**Product brief: outdoor inspection robot for substations**

**Who and why**
- Grid operators patrol unstaffed substations on foot. They want daily rounds without a person near live plant.
- The operator runs the robots and repairs them with its own technicians.

**What it is**
- A wheeled robot that finds its way with a laser scanner and aims a zoom camera and a thermal camera at meters and joints.
- About 150 a year. A middle-priced product: cost matters, but less than a missed patrol.

**Getting about**
- At most 600 mm wide, and 1.1 m high with the cameras in any position.
- Turns on the spot inside a 1 m circle.
- 1 m/s on level ground. Climbs 40 mm steps and 10° ramps, and holds on a ramp without power.
- At most 75 kg; four people can lift it.
- One person can push a dead robot clear.

**Looking**
- All round without unwinding, from 25° below level to 80° above.
- A quarter turn to the side in 2 s.

**Power and dock**
- 48 V; 8 hours at an average of 120 W.
- Existing docks have four sprung pins, 3 mm across and centred 147 mm above the floor: two for power, 55 mm apart sideways, and two for signals, 23 mm apart in height. The robot may stop 5 mm off in either direction.

**Environment**
- Outdoors all year, -25 to 50 °C, in driving rain, sun and frost. Clear pictures in rain and frost.
- Joins the site's 5.8 GHz network.

**Safety**
- Emergency stop to ISO 13850 that halts wheels and camera head.

**Repair**
- Battery, wheels, wheel drives, cameras and computer can be changed at the station with hand tools.

**Design reasoning**

**What the brief asks in newtons**

I size at the 75 kg limit, 736 N, and aim for 60 kg.

- **10° ramp:** 736 × sin 10° × 0.11 m / 4 = 3.5 N m a wheel.
- **40 mm step:** on a 220 mm wheel the lever is √(110² − 70²) = 85 mm. With three quarters of the weight on the rear pair, 0.75 × 736 / 2 × 0.085 = 23.5 N m a wheel.
- **Energy:** 120 W × 8 h = 960 Wh, or 1080 Wh in frost with 15 W of cell heating.

**Turning inside one metre**

| Layout | At the brief's limits | Verdict |
|---|---|---|
| Steered front wheels | 360 wheelbase and 35° of lock put the outer corner 0.9 m from the turning centre | needs a 1.8 m circle |
| Two driven wheels, two castors | a 220 castor with 40 trail sweeps 300; two take the whole 600 width | no room for a frame |
| Four fixed driven wheels | the farthest corner is 418 from the middle | chosen |

Fixed wheels must skid. With friction 0.8, wheelbase 360 and track 430, each needs 0.8 × 736 × 180 / (4 × 215) = 123 N, or 13.6 N m. At 60 kg it is 10.8.

**Wheel drives that take side loads**

Each wheel has a flat 150 W motor with a 30:1 planetary reducer, brake and encoder, bought as one unit. The reducer should not carry skid loads, so its keyed shaft enters a hollow stub axle on two 6005 bearings, 32 mm apart between centres. The rim is dished to put the tyre's middle 9 mm outside the outer bearing's. A skid then loads that bearing radially with about 740 N: (147 N × 110 + 184 N × 9) / 32 + 184.

Spring brakes of 0.5 N m hold 15 N m at each wheel through 30:1. A quarter-turn lever in the tail lifts all four for pushing, and opens the stop circuit.

**A head that looks up without tangling**

Cameras on both sides of the pan housing would balance, but their axes would lie over 300 mm apart. On a yoke above it they lie 164 apart, so the two pictures overlap better, and one sun shield covers both. The price is tilt torque: about 5 kg at no more than 167 mm gives 8.2 N m.

Both axes use one drive: a NEMA 17 stepper, a 2:1 belt and a 60:1 worm. The worm's lead angle is 3.6°, below the friction angle of about 5°, so at rest it holds without a brake. A planetary gear would need one, and so does the worm if tests show that shaking makes it creep with the power off. A spring clutch lets the worm wheel slip at 18 to 23 N m if somebody forces the head.

| Axis | Needs, N m | Rated / peak, N m | Speed |
|---|---|---|---|
| Wheel | 13.6 turning, 23.5 on a step | 12 / 28 | 100 rpm, 1.15 m/s |
| Pan | 2.4 with the cameras up on a ramp: 0.97 to reach speed in 0.25 s (0.23 kg m² × 4.2 rad/s²) and 8.2 × sin 10° = 1.42; plus seal drag | 5.5 / 15 | 60°/s |
| Tilt | 8.2, and 0.3 to reach speed in 0.25 s (0.15 kg m² × 2.1 rad/s²); plus seal drag | 9 / 15 | 30°/s |

Pan turns on two 35 × 55 × 10 bearings. A 2 g sideways shake of the 12 kg they carry, centred some 190 mm above the lower one, loads the upper one with 235 × 190 / 24 = 1.9 kN.

Endless pan needs a slip ring. Tilt covers only 120°, so a loose coil of cable round its shaft is enough. It ends at a sealed socket in the shaft's left end.

**Carrying the head past the shell**

The head must not shake on a plastic skin. A 70 mm square mast passes through the roof and stands on two box beams that reach the lips of the chassis tub. The tub is 4 mm sheet, 320 wide. The deck closes it, and the battery slides in between deck and motors.

**Pieces and processes at 150 a year**

| Pieces | Material | Process | What it asks of the shape |
|---|---|---|---|
| Body shell | ASA, 4 mm | vacuum forming | no undercuts, so the bumper is separate |
| Nose panel, turret halves, grips | ASA, 3 mm | moulding | 1° draft |
| Corner pods, lamp bezels, microphone holder | PA12 | powder sintering | no tool |
| Tub, walls, deck, trays, brackets, sun shield | aluminium 5052 | laser, brake | clinch nuts where a spanner cannot reach |
| Mast | aluminium 6061 | sawn tube and plate, welded | straight cuts |
| Pan and camera housings | aluminium 6063 | extrusion | screw ports in the section |
| Covers, yoke, camera faces, pan base | aluminium 6061 | milling | open pockets |
| Axle housings, rims | aluminium 6061 | turning | bearing seat and reducer recess bored in one chucking |
| Stub axles | steel C45 | turning, grinding | journals ground for bearings and seal |
| Pan spindle, tilt shaft | stainless 303 | turning, grinding | milled flats |
| Seals | EPDM, foam | laser cutting | flat |

Motors, bearings, battery, scanner, cameras, tyres and most electronics are bought; three circuit boards are made for the robot.

**Rain, frost and heat**

A foam kerb rings the roof opening, and foam in nose and tail keeps wheel spray below the deck. A neck on the pan base stands up into the turning floor; what passes it drains below the shaft seal. Each pane has a 6 W heater and touches metal only along 0.8 mm of its rim. The zoom window also has a wiper. A 25 m³/h filter fan carries off 50 W with a rise of 50 / 8.4 = 6 K. The sun's heat on the shell comes on top and still has to be added to that sum.

**Power, stop and wiring**

The 48 V, 25 Ah iron phosphate pack holds 1200 Wh and plugs itself in at the front wall. Power contacts are 14 × 38 mm and signal contacts 19 × 18, so 3 mm pins still land when they are 5 mm off.

The stop relay has three contacts. They drop the wheel contactor, remove the drivers' safe torque off input and cut the head's motor supply. Computer and radio stay on.

Everything wired on the shell passes one plug on the mast. Brake cables bend no tighter than 60 mm.

**Order of assembly and service**

1. Axles and motors go into the tub, then the hatch with the drivers, the end walls and the wheels.
2. Deck, mast and electronics follow.
3. The wired shell is lowered over the mast.
4. The finished head stands in the mast on a plug held by four screws. Scanner, turret and battery come last.

The battery leaves through the tail, the wheels through arches in the flanks, and the motors through the floor hatch. The cameras come off by ten screws, two of them in the plug's cap, and the plug.

**Check against the brief**

| Target | Verdict |
|---|---|
| Width 600 | met: 540, and 270 + 283 = 553 where a rear corner of the sun shield swings out past the flank |
| Height 1.1 m | met: 942 level, 985 where the shield's front edge swings highest |
| 1 m turning circle | met, 0.84 m |
| 75 kg, four people | 60 kg aimed for; a sum of the pieces comes nearer 68.7, or 71.2 with the larger pack; to be weighed. Four grips |
| 1 m/s | met, 1.15 |
| 40 mm step | torque met, 23.5 of 28 N m peak; tyre grip to be tested |
| 10° ramp, holding | met: 3.5 of 12 N m driving, 15 braking |
| Pushed by one person | brakes lift; the push through the gears is to be tested |
| View | met: endless, -30° to +90° |
| Quarter turn in 2 s | met, 1.75 s |
| 8 hours at 120 W | met with a new pack in mild weather, 10 h; in frost 8.9 h less what the cold takes from the cells, to be tested; **missed with an aged pack**: a quarter less leaves 900 Wh of the 960 needed in mild weather and the 1080 in frost |
| Dock | pins land 5 mm off, which takes 5 + 1.5 = 6.5 mm of signal contact below and above them. Wear and load lower the robot, and 13 mm would leave nothing for that, so the signal contacts reach 5 mm higher: 18 tall, with 23 − 18 = 5 mm left between them. To be tested with worn tyres, which must be changed before the robot sinks further than 5 mm |
| -25 to 50 °C, rain, clear windows | to be tested; the sun can heat the black pad on the pan housing past its rated 50 °C, so it must be one rated higher |
| 5.8 GHz network | bridge and two antennas fitted; range to be tested |
| Emergency stop | circuit provided; ISO 13850 to be assessed |
| Repair at the station | met for battery, wheels, drives and cameras; **missed for the computer** |
| Cost | not costed; pieces and moulds must be priced before release |

**What I accept, and what must change**

- The one-piece shell sheds rain, but changing the computer means lifting off head, turret, scanner, antennas and shell. It must move behind the mast, to leave through the roof opening with the turret's back off; what makes room there, and its cooling, have to be worked out.
- Looking straight up, the yoke passes 25 mm behind the pan housing. A hand fits in from behind, and ISO 13854 asks 100 mm for it, so a 20 mm pressure-sensitive pad on the housing's back stops the tilt, and the head board then turns it back; whether it does so in time has to be tested before release. A yoke 20 mm lower would leave the pad no room. At this height the sun shield's rear corners swing out to 283 mm from the pan axis and the antennas stand at 271, so these end 600 mm above the floor, where the corners reach only 266. That costs them about 1 dB. Tilt lifts 5 × 9.81 × 0.167 = 8.2 of its rated 9 N m, so those 5 kg have to be weighed.
- Looking straight up, the camera backs also come within 75 mm of the turret's roof, where a hand again needs 100. Nothing guards that gap yet; a second pad there has to be worked out before release.
- Above 66 kg, which the robot may well reach, turning on the spot exceeds the motors' rated torque, so long turning needs pauses. How long it may turn must be calculated from the motors' heating; if that is too short for a patrol, they must be stronger.
- A pack that has lost a tenth of its capacity, by age or by cold, only just lasts a winter shift. Age and cold together can take more, so the pack must grow to 30 Ah: 1440 Wh less a quarter are still 1080, and a pack that loses more must be replaced before winter. That adds about 2.5 kg, and whether it fits the bay has to be worked out.
- There is no suspension. On uneven ground one wheel may lift.

**Open points**

The model that follows doesn't have these yet:

- The computer's place: holds up release.
- A pad on the pan housing rated above 50 °C, and a second pad for the gap over the turret's roof: both hold up release.
- Larger pack: can follow before the first winter, unless its bay has to grow.

design.py (build123d, millimetres) builds the pieces and their assembly, and ends with product, the parts list, where each made piece names the folder of its shop programs. Its other words: bodies: what moves as one, the first standing still; joins: how the copies of a body hold; joints: a tree, each at 0 in the pose drawn; couples: gears, screws, belts and cables; rolls: how it runs on the floor; cables: drawn only; order: each copy with the way it comes from, and how far; show: about six seconds of the product at work; along: threaded on before the wire is fixed; yearly: how many are made in a year; spec: the ratings, loads, sizes and flows of such a product; drives: what moves each axis; tools: tool points with their payload. Part 1 of 6:

FILE: design.py
"""Outdoor substation inspection robot: four skid-steered wheels, a laser scanner and a pan-tilt head with two cameras.

The nose points to -y. Left is -x and right is +x, as seen from the front.
"""

import math
from bisect import bisect
from collections import namedtuple
from functools import cache

from build123d import *


Fold = namedtuple("Fold", "plane path thickness radius")  # bent sheet: the middle line of its section, and its inside radius
Unit = namedtuple("Unit", "size spot sockets")  # a bought box with two ears and a row of sockets on top


def ring_of(d, count, start=0):
    return [(d / 2 * math.cos(a), d / 2 * math.sin(a)) for a in (math.radians(start + 360 * k / count) for k in range(count))]


def corners(x, y, centre=(0, 0)):
    return [(centre[0] + i * x, centre[1] + j * y) for i in (-1, 1) for j in (-1, 1)]


def pair(x, y=0):
    return [(-x, y), (x, y)]


def mirrored(half):
    """A whole outline or section from its right half."""
    return [(-x, y) for x, y in half[::-1] if x] + half


# ---------------------------------------------------------------- axes
TRACK, TYRE_D, TYRE_W = 430, 220, 65
WHEELBASE, AXLE_MID = 360, 15  # the middle between the axles lies near the centre of mass
AXLE_Z, PAN_Y, TILT_Z = TYRE_D / 2, 90, 700
TILT_RANGE, WIPER_PARK, WIPER_SWEEP = (-30, 90), 31, 118

# ---------------------------------------------------------------- threads
PITCH = {3: 0.5, 4: 0.7, 5: 0.8, 6: 1, 8: 1.25, 12: 1.5, 16: 1.5, 22: 1.5, 30: 1.5}
CLEAR = {3: 3.4, 4: 4.5, 5: 5.5, 6: 6.6, 8: 9}
CLINCH = {4: (5.4, 7.9, 2), 5: (6.4, 8.7, 2), 6: (8.7, 11, 4)}  # shank, body and height of the self-clinching nuts
TIGHT = 0.02  # a pressed dowel's hole is so much under size
K5 = 0.01  # and the ground seat of a pressed bearing so much over
PILOT = {2.9: 2.3, 4.2: 3.3}  # for thread-forming screws in plastics
HEAD_RING, HEAD_RING_Z = (3.4, 0.8), -0.9  # the O-ring in the countersunk head of an M3 sealing screw, squeezed by a fifth
BONDED_SEAL = 4.5, 7, 1  # under an M4 head in a weather wall

# ---------------------------------------------------------------- body shell
SHELL_WALL, SKIRT_Z, SHELL_HALF = 4, 100, 270
NOSE_Y, NOSE_BOW_X, NOSE_SWEEP = -349, 80, 0.135
TAIL_Y, BACK_Y, BACK_Z = 362, 338, 330  # the tail, and the foot of the slope that carries the controls
END_LEAN, FLANK_LEAN, BACK_LEAN = 0.05, 0.058, 0.38
ROOF_Y, ROOF_Z, ROOF_RISE = -105, 371, 0.114
ROOF_END = (BACK_Y + BACK_LEAN * (BACK_Z - ROOF_Z + ROOF_RISE * ROOF_Y)) / (1 + BACK_LEAN * ROOF_RISE)
UPRIGHT_BLENDS = [40, 36, 24, 24, 34, 60, 30, 30]  # how far each upright crease is eased, from the nose to the tail
SHOULDER_BLENDS = [13, 13, 14, 22, 34, 20, 18, 18]
CREASE_BLEND, ROOF_BLEND = 24, 16
SHELL_GAP = 1  # to the bumper and the turret
NOTCH_Z, NOTCH_D, NOTCH_SPOT = 186, 125, (198, -371)  # for the bumper, a piece of its own since a formed shell has no undercuts
HATCH_W, HATCH_L, HATCH_Y = 190, 186, 129  # under the turret and behind the scanner's foot
LAMP_X, LAMP_Z, LAMP_D, BEZEL_D, BEZEL_H = 145, 251, 24, 40, 12
ANTENNA_X, ANTENNA_Y, ANTENNA_TOP, ANTENNA_D = 189, 297, 600, 18  # the sun shield's rear corners swing over them
SHELL_SCREW_Y, SHELL_SCREW_Z = 236, 231  # behind the grips, whose screws hold the shell too
SONAR_REAR_X, SONAR_Z = 110, 266
SONAR_SIDES = [(-165, 0.14, 0.012), (195, 0, 0)]  # y, and how far and how steeply the flank has turned in there
SONAR_NOSE, SONAR_BODY = 10, 18
CONTROL_Z, CONTROL_PITCH, CONTROL_HOLE = 376, 56, 22.3  # 22 mm panel holes: main switch, stop button, reset button, service socket
WHEEL_ARCH_R, FLANK_CUT_X = 115, 238  # the wheels come off through the flanks
GRIP_Y, GRIP_SCREWS = (-91, 121), pair(29)  # two sunk grips in each flank, before and behind the centre of mass, each screwed through the shell to the deck
GRIP, GRIP_DEPTH, GRIP_FLANGE, GRIP_R = (100, (18, 56)), 50, (114, (-9, 64)), 9  # width, and heights over the screws, of the pocket and its flange
GRIP_SLOPE = 20  # the pocket climbs inward: the fingers hook in, rain runs out, and it locks behind the shell's edge
LOUVRE, LOUVRE_SPOT = (66, 36), (AXLE_MID, 271)  # the cooling air leaves through each flank
DOORWAY_SPOT, DOORWAY_Z = (89, 400), 236  # the notch in the tail that the battery passes
DOOR, DOOR_T, DOOR_SCREWS, INSERT_D = (314, 146), 2, corners(148, 58), 5
SEAL_H, SEAL_LAP = 10, 7  # foam in nose and tail presses on the deck's rim and keeps the wheels' spray under it

# ---------------------------------------------------------------- bumper
MOULD_WALL, DRAFT, SHUT_OFF = 3, 1, 3  # degrees of draft, and where core and cavity meet
TAPER = math.tan(math.radians(DRAFT))
BUMPER_BACK, BUMPER_FRONT, RECESS_Y, BUMPER_Z = -318, -374, -367, 103
PANEL_FRONT = [(0, 197), (118, 198), (141, 176), (150, BUMPER_Z + 1)]  # x and z of half the outline, at the front
PANEL_BACK = [(0, 199), (126, 232), (157, 203), (168, BUMPER_Z)]  # and where it ends inside the shell
RECESS_HALF, RECESS_TOP, RECESS_R = 126, 183, 20
SLOT_HALF, SLOT_TOP = 84, 121
CONE_X, CONE_D, CONE_TIP, CONE_H = 92, 47, 15, 13
CHARGE_W, CHARGE_H, CHARGE_T = 130, 52, 14
CHARGE_Z = SLOT_TOP + CHARGE_H / 2
CHARGE_SCREWS = corners(54.5, 13.5)
POWER_CONTACT, POWER_CONTACT_SPOTS = (14, 38), pair(27.5)
SIGNAL_CONTACT, SIGNAL_CONTACT_SPOTS = (19, 18), [(0, -9), (0, 14)]  # 2.5 above the dock's pins, since wear and load lower the robot
CONTACT_R, CONTACT_T, CONTACT_SUNK = 4, 9, 1.5
CONTACT_BOSS = 7, CHARGE_T - CONTACT_T - CONTACT_SUNK  # reaches through the plate, so that the lug is bolted straight to copper
PANEL_SCREWS, PANEL_BOSS = corners(112, 27, (0, 145)), 8.6
POD_PLAN = [(140, -360), (213, -345), (227, -320)]  # x and y of the front and the outer facet
POD_TOP, POD_SLOPE, POD_END = 186, 0.8, -302
POCKET = [(153, 176), (203, 176), (204, 106), (168, 106)]
POCKET_BACK, POCKET_FLOOR = -323, 126
RANGER_X, RANGER_Y, RANGER_Z, RANGER_DIP = 182, -334, 158, 50
POD_SCREWS = [(180, 109), (212, 150)]
HANDLE_HALF, HANDLE_Z, HANDLE_REACH, HANDLE_D = 36, 102, 32, 7

# ---------------------------------------------------------------- turret
TURRET_HALF, TURRET_TOP, TURRET_FACE = 120.5, 530.15, -33  # widest and highest over the pan axis, where its halves meet
TURRET_BACK = 235
BROW_Z, BROW_EDGE, BROW_Y, BROW_CORNER = 466, 509, -122, -104
SCANNER_Y, SCANNER_D, SCANNER_Z = -45, 135, 411  # its axis, its window and the window's lower edge
SCANNER_FOOT, SCANNER_TOP, PLINTH_D = 388, 498, 150
TURRET_SCREWS = pair(107, 411)
ROOF_SCREWS, LIP, SEAM_GAP = pair(45, 204), 3, 0.3
FILTER_FAN, FILTER_FAN_X = (80, 30), -48  # draws the cooling air in at the back
SPEAKER_X, GRILLE_HOLE, GRILLE_CIRCLE = 52, 4, 22
FOOT_GAP, FOOT_TAPE, DAM = 2, (6, 3), (8, 10)  # foam tape round the head's foot and all round the opening in the roof keeps the rain out
SEAM_TAPE, SEAM_ROOM, ROOF_WASHER = 3, 2, (4, 10, 2)  # and so do foam in the turret's seam, which the back's lip squeezes by a third, and a rubber washer under each roof screw

# ---------------------------------------------------------------- chassis
TUB_HALF, TUB_T, TUB_Z, TUB_END, TUB_LIP = 160, 4, 62, 314, 194
DECK_Z, DECK_T, DECK_FLANGE_Y, DECK_FLANGE_Z = 244, 3, (-155, 248), 222
DECK_PLAN = [(0, -332), (80, -328), (192, -313), (243, -259), (248, -225), (248, 268), (208, 327), (186, 342)]  # half of it, 8 inside the shell
FLOOR_Z, DECK_TOP = TUB_Z + TUB_T, DECK_Z + DECK_T
WALL_T, WALL_HALF, WALL_FLANGE_HALF, WALL_FLANGE_Y, WING_HALF, WING_Z = 3, 155, 150, -283, 219, (100, 184)
WALL_SCREWS = corners(100, 296)
LIP_X = 179
DECK_SCREWS = [(x, y) for x in (-LIP_X, LIP_X) for y in (-285, -100, 250)]
MAST_SCREWS = corners(LIP_X, 50, (0, PAN_Y))
BATTERY, BATTERY_Z = (204, 600, 80), 185.5  # slides out of the tail, over the motors
BATTERY_FLANGE, BATTERY_SCREWS = (248, 93, 3), corners(114, 28.5)
CONNECTOR, CONNECTOR_Z, CONNECTOR_NOSE, GUIDE_PIN, GUIDE_PINS, CONNECTOR_SCREWS = (140, 36), 194, (70, 20, 10), (8, 14), pair(55), pair(40, 190)  # the pack plugs itself in at the front wall
RUNWAY_T, RUNWAY_Y, RUNWAY_HALF, RUNWAY_LIP = 1.5, (-262, 281), BATTERY[0] / 2 + 1, 122.5  # the battery's tray hangs under the deck
RUNWAY_SCREWS = [(x, y) for x, _ in pair(114) for y in (-240, -85, 85, 250)]
RUNWAY_WINDOWS, RUNWAY_WINDOW = (-165, 10, 185), (140, 150, 52)  # their y; their length, and their width in the floor and in the sides
BAY_HALF, BAY_Y, BAY_LAP = 133, (-120, 150), 18  # the drivers stand on a hatch, and the wheel motors leave through its opening
BAY_SCREWS = [(x, AXLE_MID + y) for x, _ in pair(BAY_HALF + BAY_LAP / 2) for y in (-115, 0, 115)] + [(0, BAY_Y[0] - BAY_LAP / 2), (0, BAY_Y[1] + BAY_LAP / 2)]
DRIVERS = [Unit((96, 62, 30), spot, 5) for spot in corners(66, 45, (0, AXLE_MID))]
RELEASE, RELEASE_Z, RELEASE_SCREWS = (64, 24, 30), 96, pair(39)  # a quarter turn lifts all four brakes, for towing
RELEASE_OUTLETS, RELEASE_RISE, BOWDEN_R = (8, 24), 6, 60  # of the front and the rear brakes' cables, and the tightest bend of their casings
GROMMET_HOLE, GROMMET_BORE = 25, 19
DECK_GROMMETS = pair(139, -250) + pair(139, 200)
BOX_Y, BOX_HALF, BOX_DEPTH, BOX_H, BOX_T, BUFFER = -63, 130, 164, 64, 2, 15
BOX_SCREWS = corners(143, 62)
BOX_Z = DECK_TOP + BUFFER
BOX_PORT_Z, FRONT_PORTS, REAR_PORTS = 42, (48, 95), (-60, 0, 48, 95)
BOX_FAN, BOX_FAN_SCREWS = (60, 15), corners(25, 25)  # on the lid, over the computer
EAR = 7  # from a bought unit's case to its two screws
BOX_UNITS = {"Computer": Unit((104, 96, 34), (-60, -22), 3), "Radio bridge": Unit((104, 34, 20), (-60, 52), 3), "Network switch": Unit((76, 44, 20), (70, 47), 6)}
DECK_UNITS = {
    "Fuse block": Unit((60, 36, 32), (-60, 165), 5), "Precharge unit": Unit((48, 30, 24), (-58, 220), 2), "Contactor": Unit((56, 40, 56), (-58, 272), 4), "Stop relay": Unit((66, 40, 46), (52, 272), 6),
    "24 V converter": Unit((88, 50, 32), (44, 165), 2), "12 V converter": Unit((50, 50, 28), (58, 222), 2), "Inertial unit": Unit((30, 30, 16), (0, -180), 1),
    "Junction box": Unit((72, 24, 14), (0, -215), 5),
}
BOARD_T, BOARD_POST = 1.6, 12
CONTROLLER, CONTROLLER_SPOT, CONTROLLER_HOLES = (104, 76), (68, -32), corners(47, 33)
CONTROLLER_PLUGS = {
    "24 V": (8, 29), "12 V": (24, 29), "head": (-23, 29), "switch": (38, 21), "computer": (-28, 2), "stop": (17, 5), "tail": (32, 5),
    "fans": (42, -2), "battery": (44, -13), "inertial": (-28, -23), "nose": (-10, -23), "drives": (30, -23),
}
ANTENNA_FOOT_X, ANTENNA_SEAT, ANTENNA_BRACKET_T = 122, 297, 4
ANTENNA_SCREWS = [(133, -6), (133, 6)]
MAST, MAST_WALL, MAST_PLATE_T, MAST_TOP, CABLE_HOLE = 70, 4, 8, 525, 30
BEAM_H, BEAM_WALL, MAST_FOOT = 40, 3, (44, 130)  # two box beams carry the mast out to the tub's lips
MAST_HEAD_W, MAST_HEAD_Y = 140, (-68, 122)
PLUG, PLUG_L, PLUG_BORE, PLUG_SCREWS = 60, 50, 36, corners(21, 21)  # the head stands in the mast on a plug, which four screws pull into its rear right corner
PLUG_SIDE_SCREWS, HEAD_SOCKET_Z, HEAD_PORT = (-16, -40), -28, 25
SHELL_SOCKET, SHELL_SOCKET_Z, SHELL_SOCKET_SCREWS, SHELL_PLUG_L = (60, 30, 22), 350, [(0, -22), (0, 22)], 28  # all that is wired on the shell hangs on one plug, under the opening in the roof
HEAD_BOLTS, HEAD_DOWELS, DOWEL_D = ring_of(101.6, 4), [(-28, 58), (28, -58)], 6  # four M8 on a 4 inch circle
BRACKET_T, BRACKET_HALF, BRACKET_WING, BRACKET_Z = 3, 76, 114, (398, 504)
BRACKET_SCREWS, SCANNER_SCREWS = corners(18, 46, (0, 450)), corners(50, 24, (0, 450))
SCANNER_DOWELS = pair(26, 440)  # in the mast: the scanner comes back level after service
SCANNER_BACK = PAN_Y - MAST / 2 - BRACKET_T
TUB_FOLD = Fold(Plane.XZ, mirrored([(TUB_HALF - TUB_T / 2, TUB_Z + TUB_T / 2), (TUB_HALF - TUB_T / 2, DECK_Z - TUB_T / 2), (TUB_LIP, DECK_Z - TUB_T / 2)]), TUB_T, 5)
DECK_FOLD = Fold(Plane.XZ, mirrored([(SHELL_HALF - FLANK_LEAN * (z - SKIRT_Z) - (SHELL_WALL + DECK_T / 2) * math.hypot(1, FLANK_LEAN), z) for z in (DECK_Z + DECK_T / 2, DECK_FLANGE_Z)]), DECK_T, 4)
WALL_FOLD = Fold(Plane.YZ, [(WALL_FLANGE_Y, FLOOR_Z + WALL_T / 2), (BUMPER_BACK + WALL_T / 2, FLOOR_Z + WALL_T / 2), (BUMPER_BACK + WALL_T / 2, DECK_Z - WALL_T / 2), (WALL_FLANGE_Y, DECK_Z - WALL_T / 2)], WALL_T, 4)
RUNWAY_LEVELS = BATTERY_Z - (BATTERY[2] + RUNWAY_T) / 2, DECK_Z - RUNWAY_T / 2
RUNWAY_FOLD = Fold(Plane.XZ, mirrored([*((RUNWAY_HALF + RUNWAY_T / 2, z) for z in RUNWAY_LEVELS), (RUNWAY_LIP, RUNWAY_LEVELS[1])]), RUNWAY_T, 2)
TRAY_FOLD = Fold(Plane.YZ, mirrored([((BOX_DEPTH - BOX_T) / 2, BOX_T / 2), ((BOX_DEPTH - BOX_T) / 2, BOX_H - BOX_T - 0.5)]), BOX_T, 2)
LID_FOLD = Fold(Plane.XZ, mirrored([(BOX_HALF + BOX_T / 2, BOX_H - BOX_T / 2), (BOX_HALF + BOX_T / 2, 1.5 * BOX_T), (152, 1.5 * BOX_T)]), BOX_T, 2)
ANTENNA_LEVELS = DECK_TOP + ANTENNA_BRACKET_T / 2, ANTENNA_SEAT - ANTENNA_BRACKET_T / 2
ANTENNA_FOLD = Fold(Plane.XZ, [(ANTENNA_FOOT_X, ANTENNA_LEVELS[0]), *((150, z) for z in ANTENNA_LEVELS), (ANTENNA_X + 16, ANTENNA_LEVELS[1])], ANTENNA_BRACKET_T, 5)
BRACKET_FOLD = Fold(Plane.XY, mirrored([(BRACKET_HALF, SCANNER_BACK + BRACKET_T / 2), (BRACKET_HALF, TURRET_FACE + MOULD_WALL + BRACKET_T / 2), (BRACKET_WING, TURRET_FACE + MOULD_WALL + BRACKET_T / 2)]), BRACKET_T, 4)

# ---------------------------------------------------------------- wheel drive: z runs out along the axle from the tub's side
GEAR_FLANGE, GEAR_SPIGOT, GEAR_SHAFT, GEAR_KEY, GEAR_SCREWS = 60, 50, 14, 5, ring_of(70, 4, 45)  # 60 mm reducer flange
REDUCER_L, FLAT_MOTOR_L, BRAKE_L = 66, 42, 28
AXLE_BEARING, AXLE_SEAL, AXLE_SEAT, AXLE_SPACER_L = (25, 47, 12), (30, 47, 7), 8, 20  # two 6005, of which the outer one locates the axle, and a DIN 3760 seal
AXLE_CLIP, HOUSING_CLIP = (23.9, 1.2, 1.3), (49.5, 1.75, 1.85)  # groove, ring and slot of DIN 471 25 and DIN 472 47
HOUSING_FLANGE, HOUSING_D, HOUSING_L = 84, 58, 63
WHEEL_PILOT, WHEEL_BOLTS, HUB_D, RIM_WEB = 40, ring_of(60, 4), 84, 4
WHEEL_MID = TRACK / 2 - TUB_HALF
BEAD_D, RIM_W, RIM_D, RIM_DISH = 100, 48, 118, 20  # 2.50-4 rim, dished so that the tyre runs over the outer bearing

# ---------------------------------------------------------------- worm drive of pan and tilt: z runs up the wheel's axis from the mounting face
MODULE, WHEEL_TEETH, WORM_D, WHEEL_W, WORM_Z, BACKLASH = 1, 60, 16, 10, 16, 0.03
WORM_LEAD, WHEEL_D, WHEEL_RIM, FLANK_SLOPE = math.pi * MODULE, WHEEL_TEETH * MODULE, 62.6, math.tan(math.radians(20))
CENTRES = (WORM_D + WHEEL_D) / 2
WORM_L, WORM_BEARING, WORM_SPAN, WORM_END, SHIM_T = 26, (8, 22, 7), 20, 52, 0.2  # two 708, face to face and sliding in H7 bores; the shim is picked to take up their play
LUG_HALF, LUG_END, CARRIER_FOOT, CARRIER_T, CARRIER_RELIEF = 13, 29, 21, 6, 2
CARRIER_SCREWS, CARRIER_DOWELS = [(x, CENTRES + 17) for x in (-13, 0, 13)], pair(21.5, CENTRES + 17)  # the dowels fix the centre distance
CARRIER_SUNK = 5.5, 7  # the seats of their seals, in the pan floor and in the right cover
PLATE_SCREWS, MOTOR_PLATE_T = corners(10, 10), 3
STEPPER, STEPPER_L, STEPPER_PILOT, STEPPER_SHAFT, STEPPER_SCREWS = 42.3, 40, 22, 5, corners(15.5, 15.5)  # NEMA 17
MOTOR_TEETH, PULLEY_TEETH, BELT_W, BELT_CENTRES, MOTOR_OUT, PULLEY_AT = 20, 40, 9, 37.5, 6, 32.5  # GT2, 136 long
MOTOR_SPOT = (-MOTOR_OUT, math.sqrt(BELT_CENTRES**2 - MOTOR_OUT**2))
WHEEL_SEAT, WHEEL_Z = 30, WORM_Z - WHEEL_W / 2
CLUTCH_D, CLUTCH_T, CLUTCH_FLAT, SPRING_H, NUT_H = 45, 2, 14, 2.75, 7  # a KM6 nut, M30 x 1.5, sets the spring to 6300 N; the greased wheel then slips at 18 N m (friction 0.08) to 23 (0.10)
CLUTCH_Z = WHEEL_Z + WHEEL_W
THREAD_END, RING_SEAT, RING_D, RING_H, POST = 33.5, 27, 41, 12, 35
READER_SCREWS = pair(13, -34.7)

# ---------------------------------------------------------------- pan: the spindle, its hub and the floor have the frame of the worm drive
BASE, BASE_Z, BASE_TOP, BASE_R, BASE_CHAMFER, FOOT_D = 168, 540, 578, 10, 13, 160
PAN_FLOOR_Z, PAN_FLOOR_T = 593, 12
PAN_BEARING, PAN_SEAL, PAN_CLIP, SPACER_L = (35, 55, 10), (40, 55, 7), (58, 2, 2.15), 14  # two 6907; DIN 472 55
PAN_UPPER = WHEEL_Z - SPACER_L - PAN_BEARING[2]
PAN_LOWER = PAN_UPPER - SPACER_L - PAN_BEARING[2]
PAN_HUB_D, PAN_HUB_FLANGE, PAN_HUB_END, PAN_HUB_SCREWS = 64, 88, -48, ring_of(77, 4, 45)
SPINDLE_FOOT, SPINDLE_FLANGE, SPINDLE_BORE, SPINDLE_SCREWS = -57, 70, 22.5, ring_of(58, 4, 45)
SLIP_RING, SLIP_RING_SCREWS = 22, ring_of(35, 3)
SPINDLE_SEAL, SEAL_GROOVE = (67, 1.5), (67.6, 1.4, 2.15)  # an O-ring in the spindle's flange: root, distance from the foot and width of its groove
NECK, NECK_H, NECK_GROOVE = (91, 96), 7, (89, 99, 5.5)  # a neck on the base stands up into the turning floor and sheds the rain
WELL_D, WELL_Z, DRAIN_D, DRAIN_Z, DRAIN_ASIDE = 84, 542, 6, 544.5, 20  # what gets past it runs out below the seal

# ---------------------------------------------------------------- pan housing and yoke: the origin is where pan and tilt axes cross
ARCH_HALF, ARCH_DEPTH, ARCH_TOP, ARCH_BOTTOM, ARCH_WALL = 76.2, 72, 60, -120, 4
GASKET_T, GASKET_GAP = 1, 0.8
COVER_X, COVER_T, COVER_CHAMFER, BOSS_D, BOSS_H = ARCH_HALF + GASKET_GAP, 15, 14, 56, 5
RIB_Z, RIB_Y = (-28, -62), -59
PORTS = [(-63, -94), (-63, RIB_Z[0]), (-41, 42), (41, 42), (63, -85)]  # y and z of the cover screws
FLOOR_SCREW, COVER_DOWELS = (0, -113), pair(45, -113)
ARCH_SCREWS = [(x, -112) for x in (-55.5, -18.5, 18.5, 55.5)]
HEAD_BOARD, HEAD_BOARD_HOLES = (110, 50), corners(29, (RIB_Z[0] - RIB_Z[1]) / 2)
HEAD_BOARD_PLUGS = {"slip ring": (2, 2), "cameras": (-33, 4), "network": (-20, 4), "pan motor": (-11, -10), "tilt motor": (18, 20), "pan encoder": (11, -10), "tilt encoder": (-44, 13), "pad": (44, 0)}
VENT_D, HOUSING_VENT = 12, (-50, -78)  # M12 x 1.5 membrane vents let the closed housings breathe
PAD_T, PAD_HALF, PAD_Z, PAD_PORT = 20, 75, (-104, 48), (-62, -45)  # a pressure-sensitive pad guards the nip between the housing's back and the yoke; its lead enters under it
TILT_BEARING, TILT_SEAL, SHAFT_END, SHAFT_FLAT = (25, 42, 9), (24, 40, 7), 22, 10  # two 6905
SHAFT_BORE, SOCKET_THREAD, SHAFT_PORT_X, SHAFT_SLOT = 14.5, 13, -60, (28, 13)  # the cameras' socket closes the bore; its lead, with both plugs, leaves by the slot
LEAD_D, SLEEVE_X, SLEEVE_T, TIE_X, TIE = 5, (-46, -30), 2, (-42, -34), (3.6, 1.2)  # the lead is tied down on a rubber sleeve, so that it never moves in the slot
LOOP_R, LOOP_PITCH, LOOP_X = 30, 8, -12  # and takes up the tilt in a loose coil round the shaft, which closes to 26 looking up
CLIP_T, CLIP_W, CLIP_REACH, CLIP_H, CLIP_RISE = 1.2, 10, 10.5, 2.6, 8  # a P-clip on a post of the tilt encoder, clear of its ring, holds the coil's other end
JOURNAL_L, SEAL_LEAD = 10, 3.5  # the seals run on tracks of their own, behind a cone
STOP_PIN, STOP_Z, STOP_TIP = (6, 40), 6.5, 31.5  # through the collar under the tilt wheel
STOP_POST, STOP_R, STOP_D, STOP_PAST = (6, 20), 27, 8, 1.5  # two sleeved posts, half sunk in the right cover, meet it 1.5 degrees past its range, and their steel at 3.7
STOP_ANGLES = [end + way * (STOP_PAST + math.degrees(math.asin((STOP_PIN[0] + STOP_D) / 2 / STOP_R))) for end, way in zip(TILT_RANGE, (-1, 1))]
STOP_SPOTS = [(STOP_R * math.sin(math.radians(a)), -STOP_R * math.cos(math.radians(a))) for a in STOP_ANGLES]
ARM_X, ARM_T, ARM_HALF, ARM_TAIL = 99, 10, 44, -88
YOKE_TOP, YOKE_T, GUSSET, GUSSET_LAND = 104, 7, 10, 6  # looking up, the yoke clears the pad by 5
ARM_SCREWS = [(y, YOKE_TOP - 6) for y in (-33, -11, 11, 33)]
SLIT, SLIT_END, PINCH_Y, PINCH_SEAT, PINCH_NOTCH = 4, -26, 30, -17, 16  # each arm is slit and pinches the shaft
CAP_W, CAP_Z, CAP_H, CAP_SCREWS, GLAND_X = 52, (-17, 23), 30, pair(20, 10), -127
CAP_CHANNEL = 20, 27.5  # the cap guards the cameras' sealed plug and keeps it in; rain runs through
MIC_D, MIC_Z, MIC_BAR, MIC_SCREWS = 38, YOKE_TOP + 24, (80, 16, 11), [(x, -35) for x in (-28, 0, 28)]

# ---------------------------------------------------------------- cameras: the origin is the middle of a front face, z looks out
CAMERA_X, CAMERA_FRONT = 82, -130
OCTAGON, OCTAGON_R = [(29, -63), (61, -31), (61, 31), (29, 63)], 3
TUBE_INSIDE = [(30.5, -58), (57, -31.5), (57, 31.5), (29.5, 59)]
CAMERA_Z = YOKE_TOP - OCTAGON[0][1]
FACE_T, TUBE_L, REAR_T = 10, 210, 4
TUBE_FRONT = -FACE_T - GASKET_GAP
TUBE_REAR = TUBE_FRONT - TUBE_L
CAMERA_SCREWS = corners(54, 28)
BACK_GASKET_T, BACK_GAP, BACK_SPACER_D, CAMERA_VENT = 3, 2, 6, (0, 44)  # the thin backs lie on foam, which four spacers let them squeeze by a third
CAMERA_BOARD, CAMERA_BOARD_HOLES = (84, 60), corners(37, 25)
CAMERA_BOARD_PLUGS = {"head": (-22, 22), "zoom": (8, 22), "thermal": (22, 22), "heaters": (32, -7), "lamps": (22, -22), "wiper": (-20, -22)}
YOKE_SCREWS = [(x, y) for x in (-77, -60, 60, 77) for y in (-30, 30)]
WINDOW_D, WINDOW_FLANGE, WINDOW_NOSE, WINDOW_T, HEATER_T = 52, 60, 3.2, 3, 0.8
WINDOW_PILOT, WINDOW_ROOM, WINDOW_WEB = 0.8, 63, (56, 59)  # a heated pane touches no metal: only so much of its rim is guided, air lies round the rest, and a thin plastic web presses it
LED_D, LED_H, LED_SPOTS = 20, 6, pair(19.5, 49)
WIPER_SPOT, WIPER_SHAFT, WIPER_FLAT, WIPER_EARS, BLADE = (0, -49), 6, 2, 17, (21, 74)
WIPER_Z, WIPER_T, BLADE_PEGS, BLADE_PRESS = 5.2, 0.8, (43, 52), 0.5  # the arm is a leaf spring of 2 N/mm, and presses on the blade's middle with 1 N
SLED_W, SLED_T, SLED_DROP, SLED_SCREWS, CORE_SCREWS = 84, 2, 38, corners(35, 20), [(0, -45), (0, -85)]
SLED_FOLD = Fold(Plane.YZ, [(35, -FACE_T - SLED_T / 2), (-SLED_DROP - SLED_T / 2, -FACE_T - SLED_T / 2), (-SLED_DROP - SLED_T / 2, -110)], SLED_T, 2)
LINK_SPOT, LINK_D, LINK_SPIGOT = (-13, -175), 28, 20  # y and z of the tube between the two housings
ELBOW_Y, ELBOW_R = 5, 22
ELBOW_HOLE = 16.5  # clears the elbow's M16 x 1.5, so that it is aimed down before a nut inside draws it onto its seal
SHIELD_T, SHIELD_GAP, SHIELD_Y, SHIELD_SCREWS = 1.5, 8, (-155, 98), corners(CAMERA_X, 70, (0, -10))
SHIELD_Z = CAMERA_Z + OCTAGON[-1][1] + SHIELD_GAP
SHIELD_FOLD = Fold(Plane.XZ, mirrored([(116, SHIELD_Z + SHIELD_T / 2), (151, SHIELD_Z + SHIELD_T / 2 - 35), (151, CAMERA_Z - 4)]), SHIELD_T, 3)


# ================================================================ features
UP, DOWN = (Align.CENTER, Align.CENTER, Align.MIN), (Align.CENTER, Align.CENTER, Align.MAX)


def level(z):
    return Plane.XY.offset(z)


def front(y):
    """x and z across, the normal toward the nose."""
    return Plane.XZ.offset(-y)


def beside(x):
    """y and z across, the normal to the right."""
    return Plane.YZ.offset(x)


def rearward(y, z):
    """A seat on the centre plane whose z looks out of the tail and whose y is up."""
    return Plane((0, y, z), x_dir=(-1, 0, 0), z_dir=(0, 1, 0)).location


def at(plane, spots=((0, 0),), way=1):
    """Places on a plane, their z along its normal or, with way = -1, against it."""
    return [plane.location * Location((*spot, 0), (0 if way > 0 else 180, 0, 0)) for spot in spots]


def holes(seats, d, depth):
    with Locations(*seats):
        Cylinder(d / 2, depth, align=DOWN, mode=Mode.SUBTRACT)


def bosses(seats, d, height):
    with Locations(*seats):
        Cylinder(d / 2, height, align=UP)


def tapped(seats, d, depth):
    """Blind threads, with the tap drill's hole beyond them."""
    holes(seats, d, depth)
    holes(seats, d - PITCH[d], depth + 2.5 * PITCH[d])


def countersunk(seats, d, depth):
    """For ISO 10642 screws."""
    with Locations(*seats):
        Cone(CLEAR[d] / 2, 1.12 * d, 1.12 * d - CLEAR[d] / 2, align=DOWN, mode=Mode.SUBTRACT)
    holes(seats, CLEAR[d], depth)


def counterbored(seats, d, sunk, depth):
    holes(seats, 2 * d, sunk)
    holes(seats, CLEAR[d], depth)


def block(x, y, z, mode=Mode.ADD):
    """A box between two values of each of x, y and z."""
    with Locations((sum(x) / 2, sum(y) / 2, sum(z) / 2)):
        Box(abs(x[1] - x[0]), abs(y[1] - y[0]), abs(z[1] - z[0]), mode=mode)


def across(size):
    return -size / 2, size / 2


def chamfered(profile):
    """A turned profile of (diameter, z) or (diameter, z, chamfer) as plain (radius, z) corners."""
    points, out = [Vector(p[0] / 2, p[1]) for p in profile], []
    for k, (p, corner) in enumerate(zip(points, profile)):
        neighbours = points[k - 1], points[(k + 1) % len(points)]
        out += [p + (q - p).normalized() * corner[2] for q in neighbours] if len(corner) > 2 else [p]
    return [(p.X, p.Y) for p in out]


def turned(profile, mode=Mode.ADD):
    with BuildSketch(Plane.XZ) as section:
        Polygon(*chamfered(profile), align=None)
    revolve(section.sketch, Axis.Z, mode=mode)


def ring(bore, d, start, end):
    return [(bore, start), (d, start), (d, end), (bore, end)]


def folded(fold, start, end):
    """Bent sheet, from start to end along its bends."""
    with BuildSketch(fold.plane.offset(start)) as section:
        with BuildLine():
            FilletPolyline(*fold.path, radius=fold.radius + fold.thickness / 2)
        trace(line_width=fold.thickness)
    extrude(section.sketch, end - start, dir=fold.plane.z_dir)


def prism(plane, outline, depth, radius=0, mode=Mode.ADD):
    """An outline with rounded corners, extruded along the plane's normal."""
    with BuildSketch(plane) as section:
        Polygon(*outline, align=None)
        if radius:
            fillet(section.vertices(), radius)
    extrude(section.sketch, depth, dir=plane.z_dir, mode=mode)


def d_section(d, flat):
    """A round with a flat toward +x."""
    with BuildSketch(mode=Mode.PRIVATE) as section:
        Circle(d / 2)
        with Locations((flat, 0)):
            Rectangle(d, d, align=(Align.MIN, Align.CENTER), mode=Mode.SUBTRACT)
    return section.sketch


def rectangle(x, y):
    return [(x[0], y[0]), (x[1], y[0]), (x[1], y[1]), (x[0], y[1])]


def ears(units):
    """The two screws of each unit."""
    return [(unit.spot[0] + x, unit.spot[1]) for unit in units for x, _ in pair(unit.size[0] / 2 + EAR)]


# ================================================================ skin
def nose(x, z):
    return Vector(x, NOSE_Y + END_LEAN * (z - SKIRT_Z) + NOSE_SWEEP * (abs(x) - NOSE_BOW_X), z)


def flank(y, z, side=1):
    return Vector(side * (SHELL_HALF - FLANK_LEAN * (z - SKIRT_Z)), y, z)


def tail(x, z):
    return Vector(x, TAIL_Y - END_LEAN * (z - SKIRT_Z), z)


def back(x, z):
    return Vector(x, BACK_Y - BACK_LEAN * (z - BACK_Z), z)


def roof(x, y):
    return Vector(x, y, ROOF_Z + ROOF_RISE * (y - ROOF_Y))


HEM_Z = SKIRT_Z - 20  # the formed skin runs on past its trim line
SHELL_RINGS = [  # half of each ring of the shell, from the middle of the nose to the tail: hem, shoulder, bonnet crease, roof edge, roof
    [(0, -354, HEM_Z), nose(NOSE_BOW_X, HEM_Z), nose(213, HEM_Z), flank(-274, HEM_Z), flank(-178, HEM_Z), flank(55, HEM_Z), flank(288, HEM_Z), tail(212, HEM_Z)],
    [(0, -344, 285), nose(NOSE_BOW_X, 285), nose(201, 286), (254, -264, 290), flank(-178, 350), flank(55, 312), flank(275, 296), tail(200, 294)],
    [(0, -176, 328), (80, -174, 328), (150, -168, 330), (182, -148, 336), (200, -116, 346), (226, 74, 348), (216, 270, 338), back(172, BACK_Z)],
    [roof(0, -114), roof(70, -112), roof(116, -107), roof(138, -78), roof(158, -16), roof(194, 105), roof(164, 280), roof(124, ROOF_END)],
    [roof(0, -70), roof(50, -68), roof(84, -62), roof(98, -38), roof(112, 6), roof(140, 105), roof(116, 244), roof(88, 264)],
]


def eased(line, blends, closed):
    """Control points of quadratic arcs along a polyline: straight between its corners, and eased at each by its blend."""
    out = []
    for k in range(len(line) - (not closed)):
        a, b = line[k], line[(k + 1) % len(line)]
        start, end = (min(blend / (b - a).length, 0.45) for blend in (blends[k], blends[(k + 1) % len(line)]))
        out += [a + (b - a) * t for t in (start, (1 + start - end) / 2, 1 - end, 1)]
    return out if closed else out[:-1]


@cache
def skin(inset=0):
    """The body as one smooth solid, from the hem to the roof, moved in by inset."""
    halves = [[Vector(p) for p in ring] for ring in SHELL_RINGS]
    rings = [half + [Vector(-p.X, p.Y, p.Z) for p in half[:0:-1]] for half in halves]
    columns = [eased(column, (0, shoulder, CREASE_BLEND, ROOF_BLEND, 0), False) for column, shoulder in zip(zip(*rings), SHOULDER_BLENDS + SHOULDER_BLENDS[:0:-1])]
    net = [eased(ring, UPRIGHT_BLENDS + UPRIGHT_BLENDS[:0:-1], True) for ring in zip(*columns)]
    rows, count = len(net), len(net[0])

    def moved(i, j):
        p = net[i][j]
        along = [net[i][(j + 1) % count] - p, p - net[i][j - 1]]
        up = [net[b][j] - net[a][j] for a, b in ((i - 1, i), (i, i + 1)) if a >= 0 and b < rows]
        normals = [a.cross(u).normalized() for a in along for u in up]
        mean = sum(normals, Vector()) / len(normals)
        shift = mean.normalized() * -inset * (2 - mean.length)
        return p + (shift if i else Vector(shift.X, shift.Y) * (shift.length / math.hypot(shift.X, shift.Y)) ** 2) if inset else p

    net = [[moved(i, j) for j in range(count)] for i in range(rows)]
    patches = [Face.make_bezier_surface([[net[i + a][(j + b) % count] for b in range(3)] for a in range(3)]) for i in range(0, rows - 1, 2) for j in range(0, count, 2)]
    caps = [Face(Wire([Edge.make_bezier(*(ring[(j + b) % count] for b in range(3))) for j in range(0, count, 2)])) for ring in (net[0], net[-1])]
    return Solid(Shell(patches + caps)).fix()


def on_shell(point, normal):
    """A seat on one of the shell's flat panels, z pointing out."""
    return Plane(point, x_dir=Vector(0, 0, 1).cross(Vector(normal)), z_dir=normal).location


def deeper(seats, depth, way=1):
    """The same seats further in; with way = -1, turned round."""
    return [seat * Location((0, 0, -depth), (0 if way > 0 else 180, 0, 0)) for seat in seats]


LAMP_SEATS = [on_shell(nose(side * LAMP_X, LAMP_Z), (side * NOSE_SWEEP, -1, END_LEAN)) for side in (-1, 1)]
GRIP_SEATS, REAR_SCREW_SEATS = ([on_shell(flank(y, SHELL_SCREW_Z, side), (side, 0, FLANK_LEAN)) for side in (-1, 1) for y in ys] for ys in (GRIP_Y, [SHELL_SCREW_Y]))
GRIP_SCREW_SEATS = [seat * Pos(spot) for seat in GRIP_SEATS for spot in GRIP_SCREWS]
SHELL_SCREW_SEATS = GRIP_SCREW_SEATS + REAR_SCREW_SEATS
SONAR_SEATS = [on_shell(flank(y, SONAR_Z, side) - Vector(side * sunk, 0), (side, -turn, FLANK_LEAN)) for side in (-1, 1) for y, sunk, turn in SONAR_SIDES]
SONAR_SEATS += [on_shell(tail(x, SONAR_Z), (0, 1, END_LEAN)) for x in (-SONAR_REAR_X, SONAR_REAR_X)]
CONTROL_SEATS = [on_shell(back(k * CONTROL_PITCH, CONTROL_Z), (0, 1, BACK_LEAN)) for k in (-1.5, -0.5, 0.5, 1.5)]
LOUVRE_SEATS = [on_shell(flank(*LOUVRE_SPOT, side), (side, 0, FLANK_LEAN)) for side in (-1, 1)]
DOOR_SEAT = on_shell(tail(0, SKIRT_Z + DOOR[1] / 2), (0, 1, END_LEAN))
INSERT_SEATS = [DOOR_SEAT * Pos(spot) for spot in DOOR_SCREWS]
SHELL_HOLES = [(LAMP_SEATS, 16.5), (SHELL_SCREW_SEATS, 6.5), (SONAR_SEATS, SONAR_NOSE + 0.3), (CONTROL_SEATS, CONTROL_HOLE + 0.2), (INSERT_SEATS, INSERT_D)]
AXLE_Y = [AXLE_MID + y for y in across(WHEELBASE)]
ANTENNA_HOLE, HATCH_R = ANTENNA_D + 4, 12
DAM_SEAT = on_shell(roof(0, HATCH_Y), (0, -ROOF_RISE, 1))
CONE_SEATS = at(front(RECESS_Y - CONE_H), pair(CONE_X, CHARGE_Z))
RANGER_SEATS = [Location((x, RANGER_Y, RANGER_Z), (90 + RANGER_DIP, 0, 0)) for x in (-RANGER_X, RANGER_X)]


@cache
def flank_openings():  # y and z across: wheel arches, grips and louvre
    with BuildSketch() as openings:
        with Locations(*[(y, AXLE_Z) for y in AXLE_Y]):
            Circle(WHEEL_ARCH_R)
            Rectangle(2 * WHEEL_ARCH_R, WHEEL_ARCH_R, align=(Align.CENTER, Align.MAX))
        with Locations(*[(y, SHELL_SCREW_Z + sum(GRIP[1]) / 2) for y in GRIP_Y]):
            RectangleRounded(GRIP[0] + 2, GRIP[1][1] - GRIP[1][0] + 2.5, GRIP_R)
        with Locations(LOUVRE_SPOT):
            SlotOverall(*LOUVRE)
    return openings.sketch


@cache
def make_body_shell():
    with BuildPart() as shell:
        add(skin())
        add(skin(SHELL_WALL), mode=Mode.SUBTRACT)
        split(bisect_by=level(SKIRT_Z))
        with BuildSketch(level(ANTENNA_SEAT)):
            with Locations((0, HATCH_Y)):
                RectangleRounded(HATCH_W, HATCH_L, HATCH_R)
            with Locations(*pair(ANTENNA_X, ANTENNA_Y)):
                Circle(ANTENNA_HOLE / 2)
        extrude(amount=150, mode=Mode.SUBTRACT)
        for (x, y), top in ((NOTCH_SPOT, NOTCH_Z), (DOORWAY_SPOT, DOORWAY_Z)):
            with BuildSketch(level(top)), Locations((0, y)):
                SlotCenterToCenter(2 * x, NOTCH_D)
            extrude(amount=HEM_Z - top, mode=Mode.SUBTRACT)
        for side in (-1, 1):
            with BuildSketch(beside(side * FLANK_CUT_X)):
                add(flank_openings())
            extrude(amount=side * 40, mode=Mode.SUBTRACT)
        for seats, d in SHELL_HOLES:
            holes(deeper(seats, -3), d, SHELL_WALL + 6)
    return shell.part


@cache
def make_tail_door():
    with BuildPart() as door:
        prism(Plane.XY, rectangle(across(DOOR[0]), across(DOOR[1])), DOOR_T, 6)
        holes(at(level(DOOR_T), DOOR_SCREWS), CLEAR[4] + 0.5, DOOR_T)
    return door.part


GRIP_FACE = Plane.XZ.rotated((-GRIP_SLOPE, 0, 0))  # the flank, in the frame of a grip, whose y runs into its pocket


def grip_prism(size, start, end, inset=0, mode=Mode.ADD, draft=DRAFT):
    """A drafted prism along the pocket, from a width and two heights on the flank."""
    width, heights = size
    low, high = (height * GRIP_FACE.y_dir.Z for height in heights)
    with BuildSketch(front(start), mode=Mode.PRIVATE) as section, Locations((0, (low + high) / 2)):
        RectangleRounded(width - 2 * inset, high - low - 2 * inset, GRIP_R - inset)
    extrude(section.sketch, start - end, taper=draft, mode=mode)


@cache
def grip_body():
    """Flange and pocket as one solid, drawn on outward to where the mould parts."""
    with BuildPart() as flange:
        grip_prism(GRIP_FLANGE, -10, GRIP_DEPTH, draft=SHUT_OFF)
        split(bisect_by=GRIP_FACE)
    with BuildPart() as body:
        add(flange.part)
        grip_prism(GRIP, 0, GRIP_DEPTH)
        fillet(body.faces().sort_by(Axis.Y)[-1].edges(), MOULD_WALL + 1)
        fillet(body.faces().filter_by(GRIP_FACE)[0].inner_wires()[0].edges(), 1)
    return body.part

@cache
def make_grip():
    outside = GRIP_FACE.offset(MOULD_WALL)
    with BuildPart() as grip:
        add(grip_body())
        split(bisect_by=outside, keep=Keep.BOTTOM)
        grip_prism(GRIP, 0, GRIP_DEPTH - MOULD_WALL, MOULD_WALL, Mode.SUBTRACT)
        mouth = grip.faces().filter_by(outside).sort_by(Axis(outside.origin, outside.z_dir))[-1].inner_wires()[0]
        fillet(mouth.edges(), 2)
        fillet(grip.faces().filter_by(Axis.Y).sort_by(Axis.Y)[0].edges(), 1)
        with Locations(*at(front(6), [(x, 0.5) for x, _ in GRIP_SCREWS])):
            Cone(3.1, 3.3, 12, align=UP, mode=Mode.SUBTRACT)
    return grip.part


BEZEL_PROFILE = [(16.5, 0), (BEZEL_D, 0), (BEZEL_D, 1.5), (LAMP_D + 4, BEZEL_H), (16.5, BEZEL_H)]


@cache
def make_lamp_bezel():
    with BuildPart() as bezel:
        turned(BEZEL_PROFILE)
    return bezel.part


def panel_outline(y, half, radius, grow):
    with BuildSketch(front(y)) as outline:
        Polygon(*mirrored([(x + grow * bool(x), z + grow if z > CHARGE_Z else z - grow) for x, z in half]), align=None)
        fillet([v for v in outline.vertices() if v.Y > CHARGE_Z and abs(v.X) > 1], radius + grow)
    return outline.sketch


@cache
def panel_body(grow=0):
    """The bulge in the middle of the bumper, with an eased front edge; its ledge rises from the middle to both ends."""
    sink = max(-grow, 0)
    eased_edge = ((0, 3.5), (0.8, 1.5), (3, 0)) if grow >= 0 else ((sink, 1),)
    with BuildPart() as body:
        loft([*(panel_outline(BUMPER_FRONT + y, PANEL_FRONT, 24, grow - less) for y, less in eased_edge), panel_outline(BUMPER_BACK, PANEL_BACK, 30, grow)], ruled=True)
    return body.part


@cache
def behind_bumper():
    """What the bumper leaves free: the shell, but for its notch."""
    with BuildPart() as room:
        add(skin(-SHELL_GAP))
        with BuildSketch(front(BUMPER_FRONT)), Locations((0, NOTCH_Z - SHELL_GAP / 2)):
            Rectangle(2 * WING_HALF + 3, NOTCH_Z, align=(Align.CENTER, Align.MAX))
        extrude(amount=-90, taper=DRAFT / 2 + 0.1, mode=Mode.SUBTRACT)
    return room.part


@cache
def nose_body(inset=0):
    """The bulge with its recess round the charging plate and the two cones of the sonars."""
    with BuildPart() as body:
        add(panel_body(-inset))
        for y, grow in ((BUMPER_FRONT - 1, 2), (RECESS_Y, -2)):
            with BuildSketch(front(y + inset)):
                with Locations((0, RECESS_TOP - 60)):
                    RectangleRounded(2 * (RECESS_HALF + grow + 0.8 * inset), 120 + 2 * (grow + 0.8 * inset), RECESS_R + grow + 0.8 * inset)
        loft(mode=Mode.SUBTRACT)
        with Locations(*deeper(CONE_SEATS, CONE_H + SHELL_WALL * bool(inset))):
            Cone(CONE_D / 2, CONE_TIP / 2, CONE_H, align=UP)
    return body.part


@cache
def make_nose_panel():
    opening = mirrored([(SLOT_HALF, HEM_Z), (SLOT_HALF, SLOT_TOP), (CHARGE_W / 2 + 0.5, SLOT_TOP), (CHARGE_W / 2 + 0.5, SLOT_TOP + CHARGE_H + 0.5)])
    with BuildPart() as panel:
        add(nose_body())
        add([nose_body(MOULD_WALL), behind_bumper()], mode=Mode.SUBTRACT)
        with BuildSketch(front(RECESS_Y - 1)):
            Polygon(*opening, align=None)
        extrude(amount=-60, taper=-DRAFT, mode=Mode.SUBTRACT)
        holes(CONE_SEATS, SONAR_NOSE + 0.3, SHELL_WALL)
        holes(deeper(CONE_SEATS, SHELL_WALL), SONAR_BODY + 1, 2)
        length = BUMPER_BACK - RECESS_Y - MOULD_WALL
        with Locations(*at(front(BUMPER_BACK), PANEL_SCREWS)):  # bosses with stepped holes
            Cone(PANEL_BOSS / 2, PANEL_BOSS / 2 + 0.6 * TAPER * length, length + 1, align=UP)
            Cone(2.7, 2.3, length - 14, align=UP, mode=Mode.SUBTRACT)
            Cone(PILOT[4.2] / 2 + 0.4, PILOT[4.2] / 2 - 0.06, length, align=UP, mode=Mode.SUBTRACT)
    return panel.part


@cache
def make_right_pod():
    rim = [Vector(x, y, POD_TOP) for x, y in POD_PLAN[:2]]
    dip = math.tan(math.radians(90 - RANGER_DIP))
    pocket_side = [(POCKET_BACK, POCKET_FLOOR), (POCKET_BACK, RANGER_Z - dip * (POCKET_BACK - RANGER_Y)), (BUMPER_FRONT, RANGER_Z - dip * (BUMPER_FRONT - RANGER_Y)), (BUMPER_FRONT, BUMPER_Z - 4)]
    with BuildPart() as pocket:  # the ranger looks down from its sloping roof
        prism(front(POCKET_BACK + 1), POCKET, 50, 4)
        prism(beside(POD_PLAN[0][0]), pocket_side, 80, mode=Mode.INTERSECT)
    with BuildPart() as pod:
        with BuildSketch(level(PANEL_FRONT[-1][1])) as plan:
            Polygon(*POD_PLAN, (POD_PLAN[2][0], POD_END), (POD_PLAN[0][0], POD_END), align=None)
            fillet([v for v in plan.vertices() if v.X > 200 and v.Y < POD_END - 1], 14)
        extrude(amount=140)
        split(bisect_by=Plane(rim[0], z_dir=(rim[1] - rim[0]).cross(Vector(0, 1, POD_SLOPE))), keep=Keep.BOTTOM)
        fillet([e for e in pod.faces().sort_by(Axis.Z)[-1].edges() if e.center().Y < POD_END - 1 and e.center().X > POD_PLAN[0][0] + 1], 3)
        block((0, WING_HALF + 1), (BUMPER_BACK, 0), (HEM_Z, NOTCH_Z + 2), Mode.SUBTRACT)
        add([behind_bumper(), panel_body(0.5), pocket.part], mode=Mode.SUBTRACT)
        holes(deeper(RANGER_SEATS[1:], -6), 16.3, 40)
        holes(at(front(BUMPER_BACK), POD_SCREWS, -1), PILOT[4.2], 13)
    return pod.part


@cache
def make_left_pod():
    with BuildPart() as pod:
        add(make_right_pod())
        mirror(about=Plane.YZ, mode=Mode.REPLACE)
    return pod.part


@cache
def turret_body(way, inset=0):
    """The turret as one solid: a rounded box with a brow over the scanner and a round plinth under it. It has the draft of its front half (way = -1) or its back half."""
    low, corner, end = ROOF_Z - 30, BROW_CORNER + inset, TURRET_BACK - inset

    def less(y):
        return inset + way * TAPER * (y - PAN_Y)

    slope = [(BROW_Y - 20, BROW_EDGE - inset - 6), *((y, TURRET_TOP - less(y)) for y in (TURRET_FACE + 10, TURRET_BACK + 20))]
    sides = [(side * (TURRET_HALF - less(y)), y) for side, y in ((1, corner), (1, end), (-1, end), (-1, corner))]
    with BuildPart() as body:
        with BuildSketch(level(low)) as plan:
            with BuildLine():
                ThreePointArc(sides[3], (0, BROW_Y + inset), sides[0])
                Polyline(*sides)
            make_face()
            fillet(plan.vertices(), 16 - inset)
        extrude(amount=200)
        with BuildSketch(Plane.YZ):  # the roof falls to the brow's edge
            with BuildLine():
                FilletPolyline(*slope, radius=200 - inset)
                Polyline(slope[2], (slope[2][0], 600), (slope[0][0], 600), slope[0])
            make_face()
        extrude(amount=150, both=True, mode=Mode.SUBTRACT)
        fillet([e for e in body.edges() if e.bounding_box().min.Z > BROW_Z and not (abs(e.center().X) < 1 and BROW_CORNER < e.center().Y < TURRET_BACK - 10)], 8 - inset)
        face, rise, radius = TURRET_FACE + inset, 100 * TAPER, PLINTH_D / 2 - inset
        prism(beside(-150), [(face, low), (face, BROW_Z + inset - rise / 2), (face - 100, BROW_Z + inset + rise / 2), (face - 100, low)], 300, mode=Mode.SUBTRACT)
        with BuildSketch(level(low)):
            with Locations((0, SCANNER_Y)):
                Circle(radius)
            Polygon(*mirrored([(radius, SCANNER_Y), (radius + 20 * TAPER, SCANNER_Y + 20)]), align=None)
        plinth = extrude(amount=80, mode=Mode.PRIVATE)
        add(split(plinth, Plane((0, TURRET_FACE, SCANNER_Z - 0.5 - inset), z_dir=(0, -TAPER, 1)), Keep.BOTTOM, Mode.PRIVATE))
    return body.part


@cache
def turret_half(way):
    """The solid of one half, down to the shell."""
    with BuildPart() as half:
        add(turret_body(way))
        split(bisect_by=front(PAN_Y - LIP * (way > 0)), keep=Keep.BOTTOM if way > 0 else Keep.TOP)
        add(skin(-SHELL_GAP), mode=Mode.SUBTRACT)
    return half.part


@cache
def make_turret_front():
    with BuildPart() as rebate:
        add(turret_body(-1, (MOULD_WALL - SEAM_GAP) / 2))
        split(bisect_by=front(PAN_Y - LIP - SEAM_ROOM), keep=Keep.BOTTOM)
    with BuildPart() as cover:
        add(turret_half(-1))
        add([turret_body(-1, MOULD_WALL), rebate.part], mode=Mode.SUBTRACT)
        holes(at(level(TURRET_TOP + 1), [(0, PAN_Y)]), FOOT_D + 2 * FOOT_GAP, 12)
        holes(at(level(SCANNER_TOP + 1), [(0, SCANNER_Y)]), SCANNER_D + 1.5, SCANNER_TOP - SCANNER_FOOT + 2)
        prism(level(ROOF_Z), mirrored([(SCANNER_D / 2 + 0.75, SCANNER_Y), (SCANNER_D / 2 + 0.75 + 25 * TAPER, SCANNER_Y + 25)]), SCANNER_TOP - ROOF_Z, mode=Mode.SUBTRACT)
        holes(at(front(TURRET_FACE), TURRET_SCREWS), CLEAR[4], MOULD_WALL)
    return cover.part


ROOF_SEATS = [Location((x, y, TURRET_TOP - TAPER * (y - 4 - PAN_Y))) for x, y in ROOF_SCREWS]
FILTER_FAN_SEAT, SPEAKER_SEAT = (Pos(x, 0, 0) * rearward(TURRET_BACK, BROW_Z) for x in (FILTER_FAN_X, SPEAKER_X))


@cache
def turret_back_moulding():  # the joint between the halves lets the head be bolted down
    with BuildPart() as step:
        block(across(300), (PAN_Y - LIP, PAN_Y), (ROOF_Z, TURRET_TOP + 1))
        add(turret_body(-1, (MOULD_WALL + SEAM_GAP) / 2), mode=Mode.SUBTRACT)
    with BuildPart() as cover:
        add(turret_half(1))
        add([turret_body(1, MOULD_WALL), step.part], mode=Mode.SUBTRACT)
        holes(at(level(TURRET_TOP + 1), [(0, PAN_Y)]), FOOT_D + 2 * FOOT_GAP, 12)
        block(across(FOOT_D + 2 * FOOT_GAP), (PAN_Y - LIP, PAN_Y), (MAST_TOP - 5, TURRET_TOP + 1), Mode.SUBTRACT)
        prism(Plane(FILTER_FAN_SEAT), rectangle(*[across(FILTER_FAN[0] + 0.6)] * 2), -MOULD_WALL, 3, Mode.SUBTRACT)
        holes(at(Plane(SPEAKER_SEAT), [(0, 0), *ring_of(GRILLE_CIRCLE, 6)]), GRILLE_HOLE, MOULD_WALL)
    return cover.part


@cache
def make_turret_back():
    with BuildPart() as cover:
        add(turret_back_moulding())
        holes(ROOF_SEATS, CLEAR[4], 6)
    return cover.part


@cache
def make_charging_plate():
    with BuildPart() as plate:
        Box(CHARGE_W, CHARGE_H, CHARGE_T, align=DOWN)
        for (width, height), spots in ((POWER_CONTACT, POWER_CONTACT_SPOTS), (SIGNAL_CONTACT, SIGNAL_CONTACT_SPOTS)):
            with BuildSketch():
                with Locations(*spots):
                    RectangleRounded(width + 0.4, height + 0.4, CONTACT_R + 0.2)
            extrude(amount=-CONTACT_T - CONTACT_SUNK, mode=Mode.SUBTRACT)
            holes(at(Plane.XY, spots), CONTACT_BOSS[0] + 0.5, CHARGE_T)
        counterbored(at(Plane.XY, CHARGE_SCREWS), 4, 6, CHARGE_T)
    return plate.part


def contact(size):
    with BuildPart() as pad:
        with BuildSketch():
            RectangleRounded(*size, CONTACT_R)
        extrude(amount=CONTACT_T)
        bosses(at(Plane.XY, way=-1), *CONTACT_BOSS)
        tapped(at(level(-CONTACT_BOSS[1]), way=-1), 4, 8.5)
    return pad.part


@cache
def make_power_contact():
    return contact(POWER_CONTACT)


@cache
def make_signal_contact():
    return contact(SIGNAL_CONTACT)


# ================================================================ chassis
AXLE_SEATS = [Plane((side * TUB_HALF, y, AXLE_Z), x_dir=(0, side, 0), z_dir=(side, 0, 0)).location for y in AXLE_Y for side in (-1, 1)]
DRIVER_SCREWS, DECK_UNIT_SCREWS, BOX_UNIT_SCREWS = ears(DRIVERS), ears(DECK_UNITS.values()), ears(BOX_UNITS.values())
ANTENNA_FEET = [Location((0, ANTENNA_Y, 0), (0, 0, turn)) for turn in (180, 0)]
ANTENNA_NUTS = [(x, ANTENNA_Y + y) for x, y in mirrored(ANTENNA_SCREWS)]
UNIT_NUTS = DECK_UNIT_SCREWS + [(x, BOX_Y + y) for x, y in BOX_SCREWS]
POST_NUTS = [(x, CHARGE_Z + z) for x, z in CHARGE_SCREWS]
BOX_FRAME = Pos(0, BOX_Y, BOX_Z)
BOX_PORTS = [seat for way, ports in ((1, FRONT_PORTS), (-1, REAR_PORTS)) for seat in at(front(-way * BOX_DEPTH / 2), [(x, BOX_PORT_Z) for x in ports], way)]
CONTROLLER_POSTS = [(CONTROLLER_SPOT[0] + x, CONTROLLER_SPOT[1] + y) for x, y in CONTROLLER_HOLES]
RANGER_PORTS, RANGER_PORT_D = pair(RANGER_X, 168), 24
SIDE_PORT = (-292, 206)
SIDE_PORTS = [at(beside(side * TUB_HALF), [SIDE_PORT], side)[0] for side in (-1, 1)]
BATTERY_SEAT, RELEASE_SEAT = rearward(-BUMPER_BACK, BATTERY_Z), rearward(-BUMPER_BACK, RELEASE_Z)
BATTERY_NUTS, RELEASE_NUTS = ([(x, z + rise) for x, rise in spots] for z, spots in ((BATTERY_Z, BATTERY_SCREWS), (RELEASE_Z, RELEASE_SCREWS)))
BOX_FAN_SPOT = BOX_UNITS["Computer"].spot
LID_NUTS = [(BOX_FAN_SPOT[0] + x, BOX_FAN_SPOT[1] + y) for x, y in BOX_FAN_SCREWS]
